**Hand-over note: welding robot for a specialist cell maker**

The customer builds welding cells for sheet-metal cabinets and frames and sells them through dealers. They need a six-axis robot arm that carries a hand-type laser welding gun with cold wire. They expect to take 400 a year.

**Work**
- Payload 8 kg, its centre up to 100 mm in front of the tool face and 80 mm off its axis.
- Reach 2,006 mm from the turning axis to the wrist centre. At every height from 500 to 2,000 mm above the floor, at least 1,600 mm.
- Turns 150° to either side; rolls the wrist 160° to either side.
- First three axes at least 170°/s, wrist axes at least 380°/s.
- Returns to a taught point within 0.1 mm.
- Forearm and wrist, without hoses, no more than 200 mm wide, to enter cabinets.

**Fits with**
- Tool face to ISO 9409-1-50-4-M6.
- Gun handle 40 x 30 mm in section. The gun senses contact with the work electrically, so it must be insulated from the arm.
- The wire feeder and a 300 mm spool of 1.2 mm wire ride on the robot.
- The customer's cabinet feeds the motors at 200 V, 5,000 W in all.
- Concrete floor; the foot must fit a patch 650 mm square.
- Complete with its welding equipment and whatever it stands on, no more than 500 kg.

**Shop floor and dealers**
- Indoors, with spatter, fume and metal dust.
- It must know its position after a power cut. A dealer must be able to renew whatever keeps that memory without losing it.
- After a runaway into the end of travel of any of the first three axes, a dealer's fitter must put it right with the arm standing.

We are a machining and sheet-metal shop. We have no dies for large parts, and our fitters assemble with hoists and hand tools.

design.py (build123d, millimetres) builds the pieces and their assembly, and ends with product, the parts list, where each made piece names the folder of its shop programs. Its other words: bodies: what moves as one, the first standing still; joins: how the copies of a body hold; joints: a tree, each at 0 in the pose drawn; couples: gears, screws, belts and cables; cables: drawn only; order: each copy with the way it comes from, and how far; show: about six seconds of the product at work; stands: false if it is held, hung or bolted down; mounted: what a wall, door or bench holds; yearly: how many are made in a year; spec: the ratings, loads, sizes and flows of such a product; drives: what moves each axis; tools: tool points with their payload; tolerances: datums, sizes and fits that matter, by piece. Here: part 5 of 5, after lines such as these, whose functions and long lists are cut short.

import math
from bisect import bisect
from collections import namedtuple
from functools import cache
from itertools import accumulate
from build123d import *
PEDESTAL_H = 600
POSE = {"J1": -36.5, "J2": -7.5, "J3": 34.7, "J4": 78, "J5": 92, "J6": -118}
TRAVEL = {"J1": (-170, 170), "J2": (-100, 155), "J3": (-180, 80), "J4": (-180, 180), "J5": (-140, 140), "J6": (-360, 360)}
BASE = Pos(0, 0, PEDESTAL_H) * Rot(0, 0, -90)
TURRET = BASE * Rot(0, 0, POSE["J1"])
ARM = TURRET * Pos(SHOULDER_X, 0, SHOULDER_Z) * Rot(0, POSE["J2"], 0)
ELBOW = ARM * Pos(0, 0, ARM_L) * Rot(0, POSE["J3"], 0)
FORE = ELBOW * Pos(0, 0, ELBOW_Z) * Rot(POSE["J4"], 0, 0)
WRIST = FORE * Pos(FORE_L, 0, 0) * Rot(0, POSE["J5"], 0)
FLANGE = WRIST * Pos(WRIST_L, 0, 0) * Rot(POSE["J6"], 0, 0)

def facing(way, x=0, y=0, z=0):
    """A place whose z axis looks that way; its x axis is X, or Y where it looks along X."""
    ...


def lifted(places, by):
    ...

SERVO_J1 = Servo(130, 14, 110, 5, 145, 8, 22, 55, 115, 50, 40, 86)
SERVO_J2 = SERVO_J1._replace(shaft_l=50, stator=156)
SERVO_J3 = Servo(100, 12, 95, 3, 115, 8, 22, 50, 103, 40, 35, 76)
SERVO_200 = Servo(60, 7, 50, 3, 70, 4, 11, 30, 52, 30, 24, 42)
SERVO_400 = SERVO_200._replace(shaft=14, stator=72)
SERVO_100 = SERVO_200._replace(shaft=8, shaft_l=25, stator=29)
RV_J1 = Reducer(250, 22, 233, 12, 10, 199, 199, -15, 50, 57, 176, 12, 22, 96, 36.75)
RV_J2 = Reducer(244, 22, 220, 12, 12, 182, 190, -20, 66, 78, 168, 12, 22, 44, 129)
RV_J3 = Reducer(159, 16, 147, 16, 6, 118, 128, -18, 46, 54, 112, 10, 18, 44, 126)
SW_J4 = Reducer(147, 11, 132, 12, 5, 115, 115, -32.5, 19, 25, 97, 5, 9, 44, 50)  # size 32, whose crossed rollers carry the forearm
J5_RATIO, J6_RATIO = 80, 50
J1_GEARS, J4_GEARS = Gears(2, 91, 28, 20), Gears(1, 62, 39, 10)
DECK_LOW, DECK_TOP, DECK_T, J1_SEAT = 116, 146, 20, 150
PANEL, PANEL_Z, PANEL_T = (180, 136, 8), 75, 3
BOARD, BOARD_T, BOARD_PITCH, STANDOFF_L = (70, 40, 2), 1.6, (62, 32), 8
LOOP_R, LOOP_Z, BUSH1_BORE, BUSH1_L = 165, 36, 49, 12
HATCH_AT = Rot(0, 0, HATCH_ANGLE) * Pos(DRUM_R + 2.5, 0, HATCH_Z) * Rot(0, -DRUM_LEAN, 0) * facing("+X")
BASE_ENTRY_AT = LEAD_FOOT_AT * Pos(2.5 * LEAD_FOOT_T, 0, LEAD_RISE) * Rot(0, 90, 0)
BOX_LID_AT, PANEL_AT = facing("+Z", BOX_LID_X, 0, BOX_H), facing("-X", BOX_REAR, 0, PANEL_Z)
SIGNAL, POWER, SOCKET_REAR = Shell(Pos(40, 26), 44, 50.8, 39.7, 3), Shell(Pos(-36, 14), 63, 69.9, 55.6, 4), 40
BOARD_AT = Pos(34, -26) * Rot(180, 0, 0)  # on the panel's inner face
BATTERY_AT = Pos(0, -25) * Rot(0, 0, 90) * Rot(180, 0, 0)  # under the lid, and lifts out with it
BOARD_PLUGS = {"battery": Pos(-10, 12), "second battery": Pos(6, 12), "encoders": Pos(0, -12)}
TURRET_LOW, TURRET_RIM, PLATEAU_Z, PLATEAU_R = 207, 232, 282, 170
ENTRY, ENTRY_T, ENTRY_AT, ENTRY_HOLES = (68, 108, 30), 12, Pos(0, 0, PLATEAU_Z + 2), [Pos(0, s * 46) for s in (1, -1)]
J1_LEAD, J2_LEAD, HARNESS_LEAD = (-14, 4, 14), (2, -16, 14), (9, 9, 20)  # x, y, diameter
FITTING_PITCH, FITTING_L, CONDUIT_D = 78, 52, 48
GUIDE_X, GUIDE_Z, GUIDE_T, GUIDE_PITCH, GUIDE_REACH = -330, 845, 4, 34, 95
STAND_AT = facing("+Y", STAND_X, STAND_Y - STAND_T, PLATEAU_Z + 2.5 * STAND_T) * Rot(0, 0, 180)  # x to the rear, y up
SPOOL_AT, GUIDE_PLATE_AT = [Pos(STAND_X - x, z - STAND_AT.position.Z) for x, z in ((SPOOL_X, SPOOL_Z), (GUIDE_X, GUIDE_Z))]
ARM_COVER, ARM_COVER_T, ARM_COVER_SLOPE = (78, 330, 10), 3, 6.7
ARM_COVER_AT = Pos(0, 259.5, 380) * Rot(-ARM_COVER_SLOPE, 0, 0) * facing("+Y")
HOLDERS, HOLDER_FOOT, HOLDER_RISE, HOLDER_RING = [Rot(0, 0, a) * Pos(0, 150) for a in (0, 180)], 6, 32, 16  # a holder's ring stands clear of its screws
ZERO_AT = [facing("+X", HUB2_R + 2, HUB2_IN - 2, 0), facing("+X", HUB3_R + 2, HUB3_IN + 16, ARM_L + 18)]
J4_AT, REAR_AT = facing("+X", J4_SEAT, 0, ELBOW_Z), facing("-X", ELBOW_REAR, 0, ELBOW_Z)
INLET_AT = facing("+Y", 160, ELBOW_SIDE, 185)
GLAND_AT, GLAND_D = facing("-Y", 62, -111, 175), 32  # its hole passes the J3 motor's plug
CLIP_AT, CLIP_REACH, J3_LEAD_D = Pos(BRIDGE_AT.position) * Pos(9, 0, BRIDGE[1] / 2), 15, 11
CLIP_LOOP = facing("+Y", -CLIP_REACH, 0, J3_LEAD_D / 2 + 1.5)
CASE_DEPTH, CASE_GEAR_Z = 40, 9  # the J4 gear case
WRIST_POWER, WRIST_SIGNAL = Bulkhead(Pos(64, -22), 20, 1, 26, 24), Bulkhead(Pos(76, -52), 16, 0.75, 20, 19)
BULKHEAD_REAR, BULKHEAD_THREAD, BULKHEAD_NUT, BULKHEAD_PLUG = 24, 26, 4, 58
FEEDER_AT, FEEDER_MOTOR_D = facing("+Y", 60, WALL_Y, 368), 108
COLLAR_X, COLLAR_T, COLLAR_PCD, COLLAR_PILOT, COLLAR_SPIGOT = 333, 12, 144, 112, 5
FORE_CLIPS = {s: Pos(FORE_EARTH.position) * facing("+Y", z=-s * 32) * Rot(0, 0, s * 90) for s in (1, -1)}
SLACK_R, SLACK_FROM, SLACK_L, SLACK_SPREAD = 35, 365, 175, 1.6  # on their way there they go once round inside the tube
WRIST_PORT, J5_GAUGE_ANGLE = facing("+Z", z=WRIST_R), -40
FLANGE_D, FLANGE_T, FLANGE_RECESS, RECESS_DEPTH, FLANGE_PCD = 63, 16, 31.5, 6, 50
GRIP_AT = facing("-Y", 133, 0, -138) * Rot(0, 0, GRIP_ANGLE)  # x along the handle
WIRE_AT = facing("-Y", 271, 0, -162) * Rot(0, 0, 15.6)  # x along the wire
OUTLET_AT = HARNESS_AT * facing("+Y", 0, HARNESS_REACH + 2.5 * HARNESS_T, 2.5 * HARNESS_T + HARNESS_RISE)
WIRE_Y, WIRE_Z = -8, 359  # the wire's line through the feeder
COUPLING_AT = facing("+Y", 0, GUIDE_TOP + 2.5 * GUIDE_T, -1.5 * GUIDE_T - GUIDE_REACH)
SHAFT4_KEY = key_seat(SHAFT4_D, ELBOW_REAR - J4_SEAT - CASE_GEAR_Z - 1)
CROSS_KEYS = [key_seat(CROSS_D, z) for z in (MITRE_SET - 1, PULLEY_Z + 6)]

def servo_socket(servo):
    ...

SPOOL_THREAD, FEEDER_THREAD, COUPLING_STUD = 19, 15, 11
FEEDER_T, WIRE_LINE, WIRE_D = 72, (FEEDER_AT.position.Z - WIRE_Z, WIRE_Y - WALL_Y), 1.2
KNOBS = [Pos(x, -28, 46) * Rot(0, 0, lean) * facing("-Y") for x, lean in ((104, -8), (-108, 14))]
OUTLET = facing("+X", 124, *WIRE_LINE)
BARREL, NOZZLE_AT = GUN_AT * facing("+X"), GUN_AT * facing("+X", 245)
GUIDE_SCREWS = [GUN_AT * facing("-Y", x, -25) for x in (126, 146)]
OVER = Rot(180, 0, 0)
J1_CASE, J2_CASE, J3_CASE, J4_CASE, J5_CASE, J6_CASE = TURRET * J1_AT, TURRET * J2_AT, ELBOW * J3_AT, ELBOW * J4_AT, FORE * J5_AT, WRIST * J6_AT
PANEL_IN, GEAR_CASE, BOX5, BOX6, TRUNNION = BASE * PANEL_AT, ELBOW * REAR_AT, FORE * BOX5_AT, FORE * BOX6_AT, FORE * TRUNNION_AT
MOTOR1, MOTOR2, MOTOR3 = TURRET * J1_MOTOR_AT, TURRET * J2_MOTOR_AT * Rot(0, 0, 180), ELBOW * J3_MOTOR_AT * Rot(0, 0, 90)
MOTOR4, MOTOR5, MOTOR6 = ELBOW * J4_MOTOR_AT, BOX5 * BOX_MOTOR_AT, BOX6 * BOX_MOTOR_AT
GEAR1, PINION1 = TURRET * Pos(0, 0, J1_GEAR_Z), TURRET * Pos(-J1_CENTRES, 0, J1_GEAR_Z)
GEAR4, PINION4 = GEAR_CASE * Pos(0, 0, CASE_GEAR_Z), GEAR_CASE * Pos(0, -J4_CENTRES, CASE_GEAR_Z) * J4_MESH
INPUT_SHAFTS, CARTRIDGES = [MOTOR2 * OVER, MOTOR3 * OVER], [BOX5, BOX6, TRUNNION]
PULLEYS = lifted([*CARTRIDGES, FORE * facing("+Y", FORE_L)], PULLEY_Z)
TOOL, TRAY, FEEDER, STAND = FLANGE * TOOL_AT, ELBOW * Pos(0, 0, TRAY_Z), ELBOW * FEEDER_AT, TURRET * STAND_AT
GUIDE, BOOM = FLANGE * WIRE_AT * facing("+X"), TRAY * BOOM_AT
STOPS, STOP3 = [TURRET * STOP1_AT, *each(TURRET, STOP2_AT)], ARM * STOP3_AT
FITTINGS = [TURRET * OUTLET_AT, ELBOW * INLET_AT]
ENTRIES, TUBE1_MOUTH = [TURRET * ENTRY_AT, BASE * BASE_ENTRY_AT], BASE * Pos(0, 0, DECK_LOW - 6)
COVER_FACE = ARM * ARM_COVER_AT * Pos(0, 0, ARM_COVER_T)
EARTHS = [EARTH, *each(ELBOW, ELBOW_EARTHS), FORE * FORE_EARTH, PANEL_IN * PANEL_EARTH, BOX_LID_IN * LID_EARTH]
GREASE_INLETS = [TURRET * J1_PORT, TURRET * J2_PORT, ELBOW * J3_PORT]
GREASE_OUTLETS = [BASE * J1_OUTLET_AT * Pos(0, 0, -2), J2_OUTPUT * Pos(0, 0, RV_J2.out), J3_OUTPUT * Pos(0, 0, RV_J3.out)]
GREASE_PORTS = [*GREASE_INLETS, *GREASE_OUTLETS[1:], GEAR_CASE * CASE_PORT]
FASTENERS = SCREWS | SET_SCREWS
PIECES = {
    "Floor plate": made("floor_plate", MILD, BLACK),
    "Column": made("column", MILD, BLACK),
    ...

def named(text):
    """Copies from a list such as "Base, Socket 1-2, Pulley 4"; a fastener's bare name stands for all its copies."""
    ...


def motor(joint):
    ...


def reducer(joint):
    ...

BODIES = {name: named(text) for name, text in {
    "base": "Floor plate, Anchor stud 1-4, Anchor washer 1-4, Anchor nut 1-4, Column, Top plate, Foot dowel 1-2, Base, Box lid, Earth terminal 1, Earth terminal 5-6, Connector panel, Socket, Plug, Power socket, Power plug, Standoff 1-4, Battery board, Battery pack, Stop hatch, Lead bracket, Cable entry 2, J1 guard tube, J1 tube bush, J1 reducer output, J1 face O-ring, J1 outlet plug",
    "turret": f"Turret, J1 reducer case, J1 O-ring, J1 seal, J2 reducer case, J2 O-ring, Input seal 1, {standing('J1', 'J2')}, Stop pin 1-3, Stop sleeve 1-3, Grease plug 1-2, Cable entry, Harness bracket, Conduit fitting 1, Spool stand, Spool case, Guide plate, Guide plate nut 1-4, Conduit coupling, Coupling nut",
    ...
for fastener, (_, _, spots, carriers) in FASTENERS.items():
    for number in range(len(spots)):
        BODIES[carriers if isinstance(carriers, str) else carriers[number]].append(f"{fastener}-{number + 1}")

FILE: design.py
def way(at):
    return list((at * Pos(0, 0, 1)).position - at.position)


def hinge(name, on_body, moves, at):
    travel = {"range": [limit - POSE[name] for limit in TRAVEL[name]]} if name in TRAVEL else {}
    return {"name": name, "type": "hinge", "on": on_body, "moves": moves, "at": list(at.position), "axis": way(at)} | travel


def couple(follows, drive, between, **how):
    return {"follows": follows, "drive": drive, "between": named(between)} | how


def geared(follows, joint, ratio):
    return couple(follows, joint, f"{joint} reducer input, {joint} reducer output", ratio=ratio, unit=True)


def drive(joint, rated, peak, speed, **more):
    return {"joint": joint, "by": named(f"{joint} stator, {joint} rotor"), "rated": rated, "peak": peak, "speed": speed, "brake": True} | more


def joined(how, *pairs):
    return [[*named(pair), how] for pair in pairs]


def put(text, at=None, travel=100):
    """From the side that the place's z axis looks to."""
    return {"put": [text] if text[0] == "@" else named(text)} | ({"from": way(at), "travel": travel} if at else {})


def fasten(text, travel=None):
    name, _, number = named(text)[0].rpartition("-")
    m, length, places, _ = FASTENERS[name]
    return put(text, places[int(number) - 1], travel or length + 20)


def fasten_from_outside(name):
    """Each screw comes in sideways, under what stands over it, and then along its axis."""
    _, length, places, _ = FASTENERS[name]
    middle = sum((p.position for p in places), Vector()) / len(places)
    return [{"put": [f"{name}-{k + 1}"], "path": [list(Vector(way(p)) * (length + 5)), list((p.position - middle).normalized() * 400)]} for k, p in enumerate(places)]


def laid_in(text, how):
    """An O-ring is stretched over its spigot. A belt is hooked over its driving pulley and slid onto the driven one while the bevel box
    is loose; the box is then drawn back and screwed down. "opened" and "threaded" stand for that"""
    return {"put": named(text), "in_place": how}


def group(name, *steps):
    return {"group": name, "steps": list(steps)}


def cartridge_steps(k, gear, pulley, *first):
    at, inner, outer = CARTRIDGES[k - 1], 2 * k - 1, 2 * k
    return [
        put(f"Bearing cartridge {k}"), *first,
        put(f"Small bearing outer {inner}, Small bearing inner {inner}", at * OVER, 20),
        put(f"Small bearing outer {outer}, Small bearing inner {outer}", at, 20),
        put(f"Cross shaft {k}", at, 70), put(f"Shaft key {inner}-{outer}", at * CROSS_KEYS[0], 30),
        put(gear, at * OVER, 30), fasten(f"Mitre set screw {k}"),
        put(pulley, at, 30), fasten(f"Pulley set screw {k}"),
    ]


def stop_steps(name, at, screw, number=""):
    return [put(f"{name} pin{number}", at, 45), put(f"{name} sleeve{number}", at, 35), fasten(screw)]


def earth_steps(k, screw):
    return [put(f"Earth terminal {k}", EARTHS[k - 1], 60), fasten(screw, 70)]


def wrist_drive_steps(joint, k, box, at, gear, set_screw, cross_gear):
    """A bevel box is built on the bench with its motor and cross shaft, and lowered into the forearm."""
    four = f"{4 * k - 3}-{4 * k}"
    return [
        group(f"{joint} motor", put(motor(joint)), put(gear, at * OVER, 35), fasten(f"Mitre set screw {set_screw}")),
        group(f"{joint} cartridge", *cartridge_steps(k, cross_gear, f"Pulley {k}")),
        group(f"{joint} drive", put(f"Bevel box {k}"), put(f"@{joint} motor", at, 40), fasten(f"{joint} motor screw"), put(f"@{joint} cartridge", box, 60), fasten(f"Cartridge screw {four}")),
        put(f"@{joint} drive", box, 110), laid_in(f"{joint} belt", "threaded"), fasten(f"Bevel box screw {four}"),
    ]


ORDER = [
    group("pedestal", put("Floor plate"), put("Column", BASE), put("Top plate", BASE)),
    put("Anchor stud 1-4"), put("@pedestal", BASE), put("Anchor washer 1-4", BASE, 60), put("Anchor nut 1-4", BASE, 60), put("Foot dowel 1-2", BASE, 30),
    # J1
    group("J1 reducer", put(reducer("J1")), laid_in("J1 O-ring", "opened"), put("J1 gear", BASE, 30), fasten("J1 gear screw")),
    group("foot", put("Turret"), put("J1 seal", J1_CASE, 90), put("@J1 reducer", J1_CASE, 80), fasten("J1 case bolt"), *stop_steps("Stop", STOPS[0], "Stop cross screw", " 1"),
          put("J1 face O-ring", J1_CASE, 20), put("Base", J1_CASE), fasten("J1 output bolt"), put("J1 guard tube", J1_CASE, 300), fasten("Guard tube screw"), put("J1 tube bush", J1_CASE, 20),
          put("J1 outlet plug", GREASE_OUTLETS[0], 20), put("Stop hatch", BASE * HATCH_AT, 20), fasten("Hatch screw")),
    put("@foot", BASE), *fasten_from_outside("Foot bolt"),
    group("lead grip", put("Lead bracket"), put("Cable entry 2", ENTRIES[1], 30), fasten("Cable entry screw 3-4")),
    {"put": ["@lead grip"], "path": [list((BASE * Pos(*move)).position - BASE.position) for move in ((0, 12, 8), (-160, 0, 0))]}, fasten("Lead bracket screw", 150),
    group("panel", put("Connector panel"), put("Socket, Power socket", PANEL_IN, 50), fasten("Socket screw"), fasten("Power socket screw"), put("Standoff 1-4", PANEL_IN * OVER, 20), fasten("Standoff screw"),
          put("Battery board", PANEL_IN * OVER, 20), fasten("Board screw"), *earth_steps(5, "Sheet earth screw 1")),
    put("@panel", PANEL_IN, 60), fasten("Panel screw"), *earth_steps(1, "Earth screw 1"), put("Plug, Power plug", PANEL_IN, 30),
    group("lid", put("Box lid"), put("Battery pack", BASE * OVER, 20), fasten("Battery screw"), *earth_steps(6, "Sheet earth screw 2")), put("@lid", BASE, 50), fasten("Lid screw"),
    put("Cable entry 1", BASE, 30), fasten("Cable entry screw 1-2"),
    group("J1 motor", put(motor("J1")), put("J1 pinion", MOTOR1 * OVER, 50), fasten("Key set screw 1")),
    put("@J1 motor", MOTOR1, 80), fasten("J1 motor screw"), put("Grease plug 1-2", BASE, 20),
    # J2
    put("Input seal 1", J2_CASE, 60), group("J2 reducer", put(reducer("J2")), laid_in("J2 O-ring", "opened")), put("@J2 reducer", J2_CASE, 40), fasten("J2 case bolt"),
    *stop_steps("Stop", J2_CASE, "Stop screw", " 2-3"), put("Grease plug 4", J2_CASE, 20),
    group("J2 motor", put(motor("J2")), put("Input shaft 1", MOTOR2 * OVER, 50), fasten("Key set screw 2")),
    put("@J2 motor", MOTOR2, 420), fasten("J2 motor screw"), fasten("Clip thread screw 1"), fasten("Clip thread screw 2"),
    put("Harness bracket", BASE, 30), fasten("Harness bracket screw"), put("Conduit fitting 1", FITTINGS[0], 30), fasten("Outlet screw"),
    put("Lower arm", J2_CASE), put("J2 washer 1-12", J2_CASE, 50), fasten("J2 output bolt"),
    put("Arm cover", COVER_FACE, 20), fasten("Arm cover screw"), put("Conduit holder 1-2", COVER_FACE, 20), fasten("Holder screw"),
    put("Zero plate dowel 1-4", ARM * ZERO_AT[0], 20), put("Zero plate 1-2", ARM * ZERO_AT[0], 20), fasten("Zero plate screw"), fasten("Blanking screw"), *stop_steps("J3 stop", STOP3, "J3 stop screw"),
    # J3
    group("J3 reducer", put(reducer("J3")), laid_in("J3 O-ring", "opened")),
    group("elbow", put("Elbow housing"), put("Input seal 2", J3_CASE, 60), put("@J3 reducer", J3_CASE, 40), fasten("J3 case bolt"),
          put("Grease plug 3", GREASE_INLETS[2], 20), put("Grease plug 5", J3_CASE, 20), put("Cable gland", ELBOW * GLAND_AT, 20), put("Conduit fitting 2", FITTINGS[1], 30), fasten("Inlet screw"),
          put("Hub plug 1-4", MOTOR3, 30), put("Lead clip", ELBOW, 100), fasten("Lead clip screw 1", 100), *earth_steps(2, "Earth screw 2"), *earth_steps(3, "Earth screw 3")),
    put("@elbow", J3_CASE * OVER), put("J3 washer 1-9", J3_CASE, 50), fasten("J3 output bolt"),
    group("J3 motor", put(motor("J3")), put("Input shaft 2", MOTOR3 * OVER, 50), fasten("Key set screw 3")),
    put("@J3 motor", MOTOR3, 290), fasten("J3 motor screw"),
    # J4
    put("J4 seal", GEAR_CASE, 20), group("J4 reducer", put(reducer("J4")), put("J4 shaft", J4_CASE * OVER, 20), fasten("J4 shaft screw"), put("J4 seal ring", J4_CASE * OVER, 50)),
    put("@J4 reducer", J4_CASE, 360), fasten("J4 case screw"), put("J4 key", J4_CASE * SHAFT4_KEY, 30), put("J4 gear", GEAR_CASE, 50), fasten("J4 set screw 1"),
    group("gear case", put("J4 gear case"), put("J4 bearing outer, J4 bearing inner", GEAR_CASE * OVER, 50), put("J4 tube bush", GEAR_CASE, 20), put("Grease plug 6", GREASE_PORTS[5], 20)),
    put("@gear case", GEAR_CASE, 50), fasten("Gear case screw"),
    group("wrist socket", put("Wrist socket plate"), put("Wrist socket, Wrist signal socket", GEAR_CASE * OVER, 30), put("Wrist socket nut, Wrist signal socket nut", GEAR_CASE, 30)),
    put("@wrist socket", GEAR_CASE, 30), fasten("Socket plate screw"), put("Wrist plug, Wrist signal plug", GEAR_CASE, 20),
    group("J4 motor", put(motor("J4")), put("J4 pinion", MOTOR4 * OVER, 35), fasten("J4 set screw 2")), put("@J4 motor", MOTOR4, 40), fasten("J4 motor screw"),
    group("J4 flange", put("J4 flange"), put("J4 guard tube", J4_CASE * OVER, 30)), put("@J4 flange", J4_CASE, 380), fasten("J4 output screw"),
    put("Forearm", J4_CASE, 30), *fasten_from_outside("Collar screw"),
    # J5 and J6
    put("Wrist body", J4_CASE, 140), put(reducer("J5"), J5_CASE * OVER, 50), fasten("J5 case screw"), fasten("J5 output screw", 110),
    group("nose", put("Wrist nose"), put("J6 seal", J6_CASE, 20), put(reducer("J6"), J6_CASE * OVER, 40), fasten("J6 case screw"), put("Mitre gear 4", J6_CASE * OVER, 30), fasten("Mitre set screw 5")),
    put("@nose", J6_CASE, 70), fasten("Nose screw"), put("Tool flange", TOOL, 30), fasten("J6 output screw"),
    group("trunnion", *cartridge_steps(3, "Mitre gear 2", "Driven pulley 1", put("Large bearing outer, Large bearing inner", TRUNNION * OVER, 30))), put("@trunnion", TRUNNION, 70), fasten("Cartridge screw 9-12"),
    put("Driven pulley 2", PULLEYS[3], 30), fasten("Pulley set screw 4"), put("Wrist grease plug", WRIST * WRIST_PORT, 20),
    *wrist_drive_steps("J5", 1, BOX5, MOTOR5, "J5 mitre gear", 6, "J5 cross gear"), *wrist_drive_steps("J6", 2, BOX6, MOTOR6, "Mitre gear 3", 4, "Mitre gear 1"),
    *earth_steps(4, "Earth screw 4"), put("Lead clip 2-3", BOX5, 30), fasten("Lead clip screw 2-3"),
    put("Side cover 1", BOX5, 40), fasten("Side cover screw 1-10"), put("Side cover 2", BOX6, 40), fasten("Side cover screw 11-20"),
    put("Rear cover", GEAR_CASE, 200), fasten("Rear cover screw"), put("Elbow lid", ELBOW, 20), fasten("Elbow lid screw"),
    # welding equipment
    put("Tool dowel 1", TOOL, 20), put("Insulator", TOOL, 20), put("Tool dowel 2", TOOL, 20), put("Tool adapter", TOOL, 20), put("Tool dowel 3-4", TOOL, 20), put("Gun bracket", TOOL, 20),
    put("Insulating bush 1-4", TOOL, 65), put("Tool washer 1-4", TOOL, 20), fasten("Tool screw"),
    group("gun", put("Gun body"), put("Gun nozzle", FLANGE * BARREL, 20), put("Wire guide holder", FLANGE * GUIDE_SCREWS[0], 20), fasten("Guide screw"), put("Wire guide", GUIDE * OVER, 110)),
    put("@gun", FLANGE * GRIP_AT, 60), put("Gun clamp", FLANGE * GRIP_AT, 40), fasten("Clamp screw"),
    group("tray", put("Cable boom"), put("Boom foot", ELBOW * OVER, 40), put("Boom pin", BOOM * facing("+X"), 30), put("Feeder tray", ELBOW * OVER, 40), fasten("Boom screw"), put("Boom lock nut 1-3", ELBOW * OVER, 20),
          put("Feeder wall", ELBOW, 20), fasten("Wall screw"), put("Wall nut 1-3", ELBOW * OVER, 20)),
    put("Tray spacer 1-4", ELBOW, 20), put("@tray", ELBOW, 20), fasten("Tray screw"),
    put("Feeder drive, Feed shaft 1-2, Pressure roll 1-2", FEEDER, 100), fasten("Feeder screw"), put("Feeder motor", FEEDER * OVER, 40), fasten("Feeder motor screw"), put("Feeder outlet", FEEDER * OUTLET, 40),
    put("Feed roll 1-2", FEEDER, 50), fasten("Roll screw"), *[put(f"Pressure knob {k + 1}", FEEDER * p, 40) for k, p in enumerate(KNOBS)],
    group("spool", put("Spool stand"), put("Spool case", STAND * OVER, 30), fasten("Spool case screw"), fasten("Spool hub screw"), put("Guide plate", STAND * OVER, 30), fasten("Guide plate screw"), put("Guide plate nut 1-4", STAND * OVER, 20),
          put("Conduit coupling", BASE, 20), put("Coupling nut", BASE * OVER, 20)),
    put("@spool", BASE, 30), fasten("Stand screw"),
]

LINKS = {"base": BASE, "turret": TURRET, "lower arm": ARM, "elbow": ELBOW, "forearm": FORE, "wrist": WRIST, "flange": FLANGE}


def cable(d, finish, *runs):
    """runs: a link's name, then points in its frame. At an Axis the cable runs along it."""
    place = lambda p: p.location if isinstance(p, Axis) else p if isinstance(p, Location) else Pos(*p)
    stops = [(link, LINKS[link] * place(p), isinstance(p, Axis)) for link, *points in runs for p in points]
    legs = [(b.position - a.position).normalized() for (_, a, _), (_, b, _) in zip(stops, stops[1:])]
    ways = [legs[0], *((a + b).normalized() for a, b in zip(legs, legs[1:])), legs[-1]]
    return {"d": d, "finish": finish, "through": [[link, list(at.position), way(at) if aimed else list(w)] for (link, at, aimed), w in zip(stops, ways)]}


def lead_in(motor_at, servo, link, straight):
    """The last stretch of a lead, into its motor's socket."""
    socket = LINKS[link].inverse() * motor_at * servo_socket(servo)
    return socket * Pos(0, 0, straight), socket


def through(at, *along):
    return [at * Pos(0, 0, z) for z in along]


def earth_lead(k, link, straight=14):
    """The last stretch of a bonding lead, into its ring terminal."""
    return through(LINKS[link].inverse() * EARTHS[k - 1] * facing("+X", 21.5, 0, 2.5), straight, 0)


def pin(shell, x, y):
    """The first stretch of a lead, from the back of a base socket."""
    return through(PANEL_AT * shell.at * Pos(x, y, PANEL_T - SOCKET_REAR), 0, -10)


def course(x, y, z, heading, climb=0):
    """A place in the base whose z axis looks that way."""
    return Pos(x, y, z) * Rot(0, 0, heading) * Rot(0, 90 - climb, 0)


# The leads' middle line, from the base's cable entry to the guard tube. With the tube they are 1.35 m long from grip to grip,
# so that J1's 170 degrees twist them by 126 degrees a metre, where torsion-rated cable bears 180
TWIST_LOOP = [
    course(-148, -66, 48, -65, -13), *[Rot(0, 0, a) * course(LOOP_R, 0, LOOP_Z, 90) for a in range(240, 496, 36)],
    course(-136, 70, LOOP_Z, 270), course(-115, 20, LOOP_Z, 315), course(-66, 0, LOOP_Z, 0), course(-19, 0, LOOP_Z + 19, 0, 45), course(0, 0, DECK_LOW - 14, 0, 90),
]


def break_out(lead):
    """Where a lead's encoder cores part from it, between the sockets and the base's cable entry."""
    return BASE_ENTRY_AT * Pos(*lead[:2], -22)


def up_j1(lead):
    """Through the base's cable entry, round the twist loop, and up through the guard tube and the turret's entry."""
    aside = Pos(*lead[:2])
    loop = [*through(BASE_ENTRY_AT * aside, 0, ENTRY_T), *(p * aside for p in TWIST_LOOP), aside * Pos(0, 0, DECK_LOW + 10)]
    return ("base", break_out(lead), *map(Axis, loop)), ("turret", *map(Axis, through(ENTRY_AT * aside, -12, ENTRY_T)))


RUBBER, EARTH_GREEN = "black rubber", "#9cb82e plastic"
POWER_BACK, POWER_FRONT, SIGNAL_BACK, SIGNAL_FRONT = [REAR_AT * s.at * Pos(0, 0, CASE_DEPTH + z) for s in (WRIST_POWER, WRIST_SIGNAL) for z in (BULKHEAD_PLUG, -BULKHEAD_REAR)]
GUN_HOSE = [
    ("flange", *through(GRIP_AT * facing("-X", -52), 0, 20), (45, -35, -225), (-20, -75, -290), (-90, -100, -330), (-165, -105, -310), (-220, -70, -235)), ("forearm", (1140, -120, 145), (965, -60, 140), (740, -25, 160)),
    ("elbow", (495, -180, 195), (260, -185, 210), (65, -245, 215), (-80, -350, 130), (-85, -420, -30), (-10, -365, -185)), ("turret", (0, -190, 930), (-40, -55, 785), (-140, 50, 640), (-340, 110, 390), (-495, 120, 40)),
    ("base", (-400, 480, 170 - PEDESTAL_H), (-420, 620, 18 - PEDESTAL_H)),
]
FEED_END = [(-345, 30, 350), (-200, WIRE_Y, WIRE_Z), (-168, WIRE_Y, WIRE_Z)]
HOLDER_WAYS = [ARM_COVER_AT * facing("-Y", *(p * Pos(0, -HOLDER_RING, ARM_COVER_T + HOLDER_RISE)).position) for p in HOLDERS]
CONDUIT_WAY = [
    ("turret", *through(OUTLET_AT, FITTING_L, FITTING_L + 10), (15, 370, 362), (105, 435, 425), (170, 408, 510), (181, 325, 605), (167, 283, 680)),  # slack for J2's whole travel
    ("lower arm", *through(HOLDER_WAYS[0], -12, 12), *through(HOLDER_WAYS[1], -12, 12), (15, 352, 645), (60, 407, 732), (130, 419, 806)),
    ("elbow", (150, 374, 180), (160, 277, 185), *through(INLET_AT, FITTING_L + 10, FITTING_L)),
]
WIRE_INLET = STAND_AT * GUIDE_PLATE_AT * Pos(0, 0, -GUIDE_T) * COUPLING_AT
SPLICE = INLET_AT * Pos(0, 0, FITTING_L - 10)  # where the harness parts into its branches
BOARD_TOP, PACK_TOP = PANEL_AT * BOARD_AT * Pos(0, 0, STANDOFF_L + BOARD_T), BOX_LID_AT * BATTERY_AT * Pos(6, 0, 30)


def into_j4(first, bow, u, v):
    """From its first stretch, by a bow under the rear cover, through the J4 guard tube and a turn of slack; u and v place the lead beside the others."""
    tube = [Axis(REAR_AT * facing("-Z", u, v, z)) for z in (72, CASE_DEPTH)]
    slack = [Pos(SLACK_FROM + SLACK_L * a / 450, SLACK_SPREAD * u, -SLACK_SPREAD * v) * Rot(a - 90, 0, 0) * Pos(0, SLACK_R * min(a / 120, 1, 2 - a / 330)) for a in range(45, 451, 45)]
    return ("elbow", *first, *[REAR_AT * Pos(*p) for p in bow], *tube), ("forearm", Axis(facing("+X", COLLAR_X + 10, u, -v)), *slack)


def wrist_leads(motor_at, servo, side, *along):
    """A wrist motor's power lead, and its encoder lead beside it; side: 1 for the one that passes under the J4 axis, -1 over it."""
    power = into_j4(through(POWER_BACK * Pos(0, 5 * side), 0, 10), [(x, y + 5 * side, z) for x, y, z in ((54, -14, 128), (28, -2, 134), (5, 0, 110))], 0, 5 * side)
    signal = into_j4(through(SIGNAL_BACK * Pos(0, 2.5 * side), 0, 10), [(x, y + 2.5 * side, z) for x, y, z in ((68, -34, 132), (44, -8, 154), (8, 0, 146), (-5.5, 0, 112))], -5.5, 2.5 * side)
    clip = facing("+X", *(FORE_CLIPS[side] * CLIP_LOOP).position)
    held = lambda z: ("forearm", *[(x, y, z + h - side * apart) for x, y, h, apart in ((570, 30, 10, 7), (615, 45, 5, 12), (670, 61, 0, 17))], *map(Axis, through(Pos(0, 0, z) * clip, -8, 8)))
    rest = lambda z, y: ("forearm", *[Pos(0, 0, z) * Pos(*p) for p in along], *[Pos(0, y) * p for p in lead_in(motor_at, servo, "forearm", 1)])
    return [cable(d, RUBBER, *first, held(side * z), rest(side * z, y)) for d, first, z, y in ((6, power, -2, 2), (4, signal, 3, -4))]


def wrapped(host, stop, d, length, finish):
    """A strap or tape round a cable, at one of its points."""
    link, at, along = host["through"][stop]
    return {"d": d, "finish": finish, "through": [[link, list(Vector(at) + Vector(along) * (s * length / 2)), along] for s in (-1, 1)]}


CONDUIT, HOSE = cable(CONDUIT_D, RUBBER, *CONDUIT_WAY), cable(36, "#232327 rubber", *GUN_HOSE)

SEAM = [tuple(POSE.values()), (-36.5, -10.2, 30.3, 78.3, 93.4, -111.1), (-36.5, -11.6, 25, 78.8, 94.8, -104.5)]
STAND_OFF, OVERHEAD = (-41, -10, 12, 80, 102, -94), (0, -25, 15, 90, 0, -90)


def far_side(j1, j2, j3, j4, j5, j6):
    return -j1, j2, j3, 180 - j4, -j5, -180 - j6


def go(point, seconds):
    return {"move": {name: round(angle - POSE[name], 1) for name, angle in zip(POSE, point)}, "seconds": seconds}


def weld(points):
    return [go(point, 0.6) | {"steady": True} for point in points]


product = {
    "name": "Six-axis laser welding robot",
    "yearly": 400,
    "pieces": PIECES,
    "bodies": BODIES,
    # Every screw without a lock nut goes in with medium threadlocker; motors, covers, lids and the J1 guard tube's flange seat on liquid gasket
    # The bevel boxes are packed with grease when they are built, and again when they are lifted out
    "joins": [
        *joined("weld", "Floor plate, Column", "Column, Top plate"),
        *joined("press", "J1 seal, Turret", "Input seal 1, Turret", "Input seal 2, Elbow housing", "J4 seal, Elbow housing", "J6 seal, Wrist nose", "J1 tube bush, J1 guard tube", "J4 tube bush, J4 gear case", "Boom pin, Boom foot", "Boom pin, Cable boom"),
        *joined("press", "Tool dowel 1, Tool flange", *[f"Tool dowel {k}, Tool adapter" for k in (2, 3, 4)], *[f"Foot dowel {k}, Top plate" for k in (1, 2)], *[f"Zero plate dowel {k + 1}, Lower arm" for k in range(4)]),
        *joined("press", "J4 bearing outer, J4 gear case", "Large bearing inner, Bearing cartridge 3"),
        *joined("press", *[f"Small bearing outer {k + 1}, Bearing cartridge {k // 2 + 1}" for k in range(6)]),
        # with retaining compound
        *joined("glue", "J4 guard tube, J4 flange", "J4 bearing inner, J4 shaft", "J4 seal ring, J4 shaft", "Cable boom, Boom foot", *[f"Small bearing inner {k + 1}, Cross shaft {k // 2 + 1}" for k in range(6)]),
        *joined("glue", *[f"Stop sleeve {k}, Stop pin {k}" for k in (1, 2, 3)], "J3 stop sleeve, J3 stop pin"),
        *joined("clamp", "Gun clamp, Gun body"),
    ],
    "joints": [
        hinge("J1", "base", "turret", TURRET * Pos(0, 0, TURRET_LOW)),
        hinge("J2", "turret", "lower arm", J2_CASE),
        hinge("J3", "lower arm", "elbow", J3_CASE),
        hinge("J4", "elbow", "forearm", J4_CASE),
        hinge("J5", "forearm", "wrist", WRIST * facing("+Y")),
        hinge("J6", "wrist", "flange", TOOL),
        hinge("J1 input", "turret", "J1 input", GEAR1),
        hinge("J1 rotor", "turret", "J1 rotor", MOTOR1),
        hinge("J2 rotor", "turret", "J2 rotor", INPUT_SHAFTS[0]),
        hinge("J3 rotor", "elbow", "J3 rotor", INPUT_SHAFTS[1]),
        hinge("J4 input", "elbow", "J4 input", GEAR4 * OVER),
        hinge("J4 rotor", "elbow", "J4 rotor", MOTOR4 * OVER),
        hinge("J5 input", "forearm", "J5 input", PULLEYS[3]),
        hinge("J5 cross shaft", "forearm", "J5 cross shaft", PULLEYS[0]),
        hinge("J5 rotor", "forearm", "J5 rotor", MOTOR5),
        hinge("J6 input", "wrist", "J6 input", J6_CASE),
        hinge("J6 wrist shaft", "wrist", "J6 wrist shaft", PULLEYS[2]),
        hinge("J6 cross shaft", "forearm", "J6 cross shaft", PULLEYS[1]),
        hinge("J6 rotor", "forearm", "J6 rotor", MOTOR6),
    ],
    "couples": [
        geared("J1 input", "J1", RV_J1.ratio),
        couple("J1 rotor", "J1 input", "J1 pinion, J1 gear", ratio=-J1_GEARS.wheel / J1_GEARS.pinion),
        geared("J2 rotor", "J2", RV_J2.ratio),
        geared("J3 rotor", "J3", -RV_J3.ratio),
        geared("J4 input", "J4", -SW_J4.ratio),
        couple("J4 rotor", "J4 input", "J4 pinion, J4 gear", ratio=-J4_GEARS.wheel / J4_GEARS.pinion),
        geared("J5 input", "J5", -J5_RATIO),
        couple("J5 cross shaft", "J5 input", "Pulley 1, Driven pulley 2", belt="J5 belt-1"),
        couple("J5 rotor", "J5 cross shaft", "J5 mitre gear, J5 cross gear", ratio=-1),
        geared("J6 input", "J6", -J6_RATIO),
        couple("J6 wrist shaft", "J6 input", "Mitre gear 2, Mitre gear 4", ratio=-1),
        couple("J6 cross shaft", "J6 wrist shaft", "Pulley 2, Driven pulley 1", belt="J6 belt-1"),  # it also turns once for each turn of J5, which the controller adds
        couple("J6 rotor", "J6 cross shaft", "Mitre gear 3, Mitre gear 1", ratio=-1),
    ],
    # The motor's torque times the ratio, less the gearing's losses, and no more than the reducer bears.
    # J2's peak reacts on J1's main bearing: its amplifier holds it to 2,000 N m, which tilts that by 2,400 N m at the worst, of 2,450 allowed.
    # J4's motor gives 2.0 N m at the reducer, of which that, the seal and the bearing drag 0.95, and the rated 31 N m take 0.62.
    "drives": [drive("J1", 680, 2000, 195), drive("J2", 1040, 2000, 200), drive("J3", 340, 1000, 200), drive("J4", 31, 90, 430), drive("J5", 22, 43, 430), drive("J6", 11, 33, 630, **{"with": "J5"})],
    "tools": [{"on": "Tool flange-1", "at": list(FLANGE.position), "payload_kg": 8}],
    "order": ORDER,
    "tolerances": {"together": [["Zero plate", "Lower arm"]]},
    # Electrics. The cabinet and the laser source are not part of the product. The cabinet's power lead and encoder lead end at
    # the base's two keyed sockets, whose shells differ in size.
    #   Rail          Source                                   Load
    #   200 V 3-phase six servo amplifiers, 5 kW in all        J1 10.7 A (28 A peak), J2 12 A (24), J3 6 A (18), J4 2.6 A (7.8), J5 1.6 A (4.8), J6 1.1 A (3.3)
    #   24 V DC 4 A   cabinet's supply, one relay a brake      brakes: J1 and J2 0.9 A, J3 0.8 A, J4 to J6 0.3 A; they close when the power is off
    #   5 V DC 1 A    the amplifiers' encoder ports            six absolute encoders, 0.1 A each, one serial pair each
    #   3.6 V         battery pack, by the battery board       the encoders' turn counters, 0.2 mA, while the cabinet is off
    #   24 V DC 5 A   the laser source's feeder output         feeder motor, by its own lead beside the conduit
    #   15 V DC 2 A   the laser source's gun port              the gun's wobble mirror, trigger and work-contact circuit, by the control lead in its hose
    # Power socket: nine 46 A poles for the phases of J1 to J3, nine 13 A poles for those of J4 to J6, six for the brakes, and 80 A poles
    # for the brakes' return and the earth. Encoder socket: supply, data pair and screen of each encoder, 30 of its 37 poles.
    # Wrist socket: six phases, two earths and two brake pairs, 12 poles. Wrist signal socket: supply, data pair, battery pair and screen of
    # each of two encoders, 14 of its 19 poles.
    # The motors of J1 to J4 have one hybrid lead each for winding and earth (4 mm2 for J1 and J2, 2.5 for J3, 0.75 for J4), brake and screened
    # encoder cores, which part from it in the terminal box; those of J5 and J6 have a power lead (0.5 mm2) and an encoder lead. All are
    # torsion-rated robot cable, with a keyed plug at the motor.
    # The leads of J3 to J6 run as one harness through the J1 guard tube and the conduit to the elbow, where it ends in the J3 and J4 plugs and the
    # wrist's sockets. It is drawn in from the base with these on, before the other two leads: its branches differ in length, so that the ends
    # pass one after the other and take 37 mm at the most, where the conduit's bore is 41 and the fittings' 46. The wrist's harness plugs in under the
    # rear cover, and its two motor plugs pass through the J4 guard tube; it is clipped in the forearm. Bonding leads of 2.5 mm2 go to screws of their own on base, panel, lid
    # and elbow, and from a second screw there to the forearm; the turret is earthed by the 4 mm2 cores of its two motors.
    # In the cabinet, a 20 A breaker guards the amplifiers, which limit each motor's current, and fuses guard the 24 V rails. The stop buttons
    # of cabinet and pendant, and the cell's gate switch, open the amplifiers' contactor, the brake relays and the laser's interlock.
    # The laser fires only while the cabinet's output is on and the nozzle's circuit is closed through wire and work.
    "cables": [
        # from the cabinet
        *[cable(d, RUBBER, ("base", *through(PANEL_AT * shell.at, 87, 110), (-520, s * 40 - 30, -30), (-470, s * 20 - 150, 240 - PEDESTAL_H), (-440, s * 20 - 280, 30 - PEDESTAL_H), (-440, s * 20 - 460, d / 2 - PEDESTAL_H)))
          for shell, d, s in ((SIGNAL, 18, 1), (POWER, 30, -1))],
        # J1 and J2 motors
        cable(J1_LEAD[2], RUBBER, ("base", *pin(POWER, 6, -14)), *up_j1(J1_LEAD), ("turret", (-10, 2, 440), *lead_in(MOTOR1, SERVO_J1, "turret", 4))),
        cable(J2_LEAD[2], RUBBER, ("base", *pin(POWER, -14, 2)), *up_j1(J2_LEAD), ("turret", (6, -24, 370), (22, -90, 435), (28, -300, 470), (48, -385, 515), *lead_in(MOTOR2, SERVO_J2, "turret", 12))),
        # harness for J3 to J6, then in its conduit along the lower arm
        cable(HARNESS_LEAD[2], RUBBER, ("base", *pin(POWER, 10, 12)), *up_j1(HARNESS_LEAD), ("turret", (8, 27, 340), (2, 74, 358), *through(OUTLET_AT, -30, 0)), *CONDUIT_WAY, ("elbow", SPLICE)),
        CONDUIT, wrapped(CONDUIT, -5, CONDUIT_D + 8, 36, "black plastic"),
        # the encoder cores of those three
        *[cable(d, RUBBER, ("base", *pin(SIGNAL, x, y), *bow, break_out(lead)))
          for d, x, y, bow, lead in ((5, -10, -4, [(-264, 8, 64)], J1_LEAD), (5, 0, 12, [(-268, 18, 33), (-262, -20, 31), (-254, -42, 40)], J2_LEAD), (9, 6, 0, [(-260, 20, 50)], HARNESS_LEAD))],
        # J3 and J4 motors, and the wrist's sockets
        cable(J3_LEAD_D, RUBBER, ("elbow", SPLICE, *through(INLET_AT * Pos(0, -9), 0, -26), (142, 58, 200), *through(CLIP_AT * CLIP_LOOP, 18, -14), (88, -58, 190),
                                  *through(GLAND_AT, -20, 26), (50, -220, 170), (8, -285, 115), *lead_in(MOTOR3, SERVO_J3, "elbow", 10))),
        cable(6, RUBBER, ("elbow", SPLICE, *through(INLET_AT * Pos(-11, -2), 0, -20), (128, 80, 193), (80, 82, 189), (20, 87, 180), (-40, 88, 178), (-100, 89, 180), (-144, 68, 195), *lead_in(MOTOR4, SERVO_400, "elbow", 4))),
        cable(9, RUBBER, ("elbow", SPLICE, *through(INLET_AT * Pos(8, 4), 0, -32), (150, 66, 193), (100, 64, 192), (60, 64, 178), *through(POWER_FRONT, -34, 0))),
        cable(6, RUBBER, ("elbow", SPLICE, *through(INLET_AT * Pos(12, -8), 0, -32), (176, 50, 204), (156, 24, 218), (116, 34, 222), (76, 66, 210), *through(SIGNAL_FRONT, -34, 0))),
        # J5 and J6 motors
        *wrist_leads(MOTOR5, SERVO_200, 1, (737, 57, -17), (746, 40, -22), (745, 18, -36)),
        *wrist_leads(MOTOR6, SERVO_100, -1, (735, 58, 17), (743, 42, 21), (736, 24, 31), (712, 10, 41), (660, 2, 43), (605, 0, 44)),
        # bonding of base, panel, lid (with slack to lift it), elbow and forearm
        cable(3.5, EARTH_GREEN, ("base", *pin(POWER, 20, -8), (-268, -4, 84), *earth_lead(1, "base"))),
        cable(3.5, EARTH_GREEN, ("base", *pin(POWER, -6, -24), (-280, -28, 100), (-300, -6, 106), *earth_lead(5, "base", 8))),
        cable(3.5, EARTH_GREEN, ("base", *pin(POWER, 18, -18), (-240, 4, 84), (-225, 24, 106), (-250, 36, 118), (-258, 30, 136), *earth_lead(6, "base", 6))),

        cable(3.5, EARTH_GREEN, ("elbow", SPLICE, *through(INLET_AT * Pos(-6, 8), 0, -24), (142, 78, 167), (100, 76, 164), (40, 79, 170), (10, 77, 172), *earth_lead(2, "elbow", 4))),
        cable(3.5, EARTH_GREEN, *into_j4(earth_lead(3, "elbow", 4)[::-1], [(-69, -24, 14), (-64, -22, 50), (-46, 10, 100), (-14, 24, 116), (8, 16, 104), (8, 2, 88)], 6, 0),
              ("forearm", (575, 39, 9), (650, 50, 0), *earth_lead(4, "forearm"))),
        # battery to its board, with slack to lift the lid, and on to the encoders' cores at their socket
        cable(3, RUBBER, ("base", *through(PACK_TOP, 0, 8), (-250, -36, 96), (-228, -20, 104), (-262, -4, 110), *through(BOARD_TOP * BOARD_PLUGS["battery"], 22, 0))),
        cable(4, RUBBER, ("base", *through(BOARD_TOP * BOARD_PLUGS["encoders"], 0, 14), (-284, 40, 84), (-274, 44, 72), *pin(SIGNAL, 5, -13)[::-1])),
        cable(WIRE_D, "stainless steel", ("turret", *through(WIRE_INLET, -128, -COUPLING_STUD))),
        cable(WIRE_D, "stainless steel", ("elbow", *through(FEEDER_AT * OUTLET, -352, 44))),
        cable(10, "#2a56b0 plastic", ("turret", *through(WIRE_INLET, 80, 95), (-350, -205, 1050), (-395, -155, 1075), (-410, -95, 970), (-375, -30, 705), (-315, 0, 500), (-260, 100, 455), (-275, 175, 780)),
              ("elbow", (-365, 195, -85), (-405, 155, 115), (-410, 95, 265), *FEED_END)),
        cable(22, RUBBER, ("elbow", *FEED_END)),  # its kink guard
        cable(10, "#d8322c plastic", ("elbow", *through(FEEDER_AT * OUTLET, 44, 60), (387, -15, 305), (546, -30, 266), (661, -55, 245), (745, -95, 245), (760, -133, 268), (723, -142, 328), (625, -130, 412), (551, -117, 463), (490, -104, 515), (494, -58, 522), (604, -52, 478), (660, -62, 385), (700, -135, 200)),
              ("forearm", (880, 25, 150), (1035, -15, 140), (1185, -75, 135)), ("flange", (-220, -130, -210), (-160, -155, -260), (-65, -140, -270), (55, -90, -235), (175, -40, -190), *through(WIRE_AT * facing("+X"), -25, 0))),
        # the gun's hose, and in it the armoured fibre, the control lead, and the tubes for shielding gas and for cooling water in and out
        HOSE, *[wrapped(HOSE, stop, 42, 70, "#b09a74 plastic") for stop in (8, 10)],
        *[cable(d, RUBBER, *GUN_HOSE) for d in (12, 8)],
        # the feeder's lead, tied along the conduit
        cable(18, RUBBER, ("elbow", *through(FEEDER_AT, -150, -175), (-10, -275, 345), (-85, -255, 250), (-135, -185, 130), (-152, -70, 30), (-160, 60, 0)),
              ("lower arm", (-150, 185, 825), (-105, 275, 845), (-20, 330, 880), (45, 390, 875), (65, 445, 800), (47, 435, 700), (45, 362, 605), (52, 322, 455), (52, 308, 230), (40, 328, 45), (35, 341, -115)),
              ("turret", (130, 390, 230), (-150, 400, 40)), ("base", (-200, 520, 170 - PEDESTAL_H), (-340, 640, 9 - PEDESTAL_H))),
    ],
    "show": [
        *weld(SEAM[1:]), go(STAND_OFF, 0.4), go(OVERHEAD, 0.5), go(far_side(*STAND_OFF), 0.5), go(far_side(*SEAM[-1]), 0.4),
        *weld(far_side(*point) for point in SEAM[-2::-1]), go(far_side(*STAND_OFF), 0.4), go(OVERHEAD, 0.5), go(STAND_OFF, 0.5), go(SEAM[0], 0.5),
    ],
    "stands": False,
    "mounted": named("Floor plate, Anchor stud 1-4"),
    "spec": {"grams": 273000 + 121000 + 22000, "volts": 200, "watts": 5000, "mates": [["Tool flange-1", f"PCD {FLANGE_PCD}"]],
             "flows": [{"of": "grease", "bar": 3, "bore": 5, "in": list(a.position), "out": list(b.position)} for a, b in zip(lifted(GREASE_INLETS, -9.5), lifted(GREASE_OUTLETS, -11))]},
}
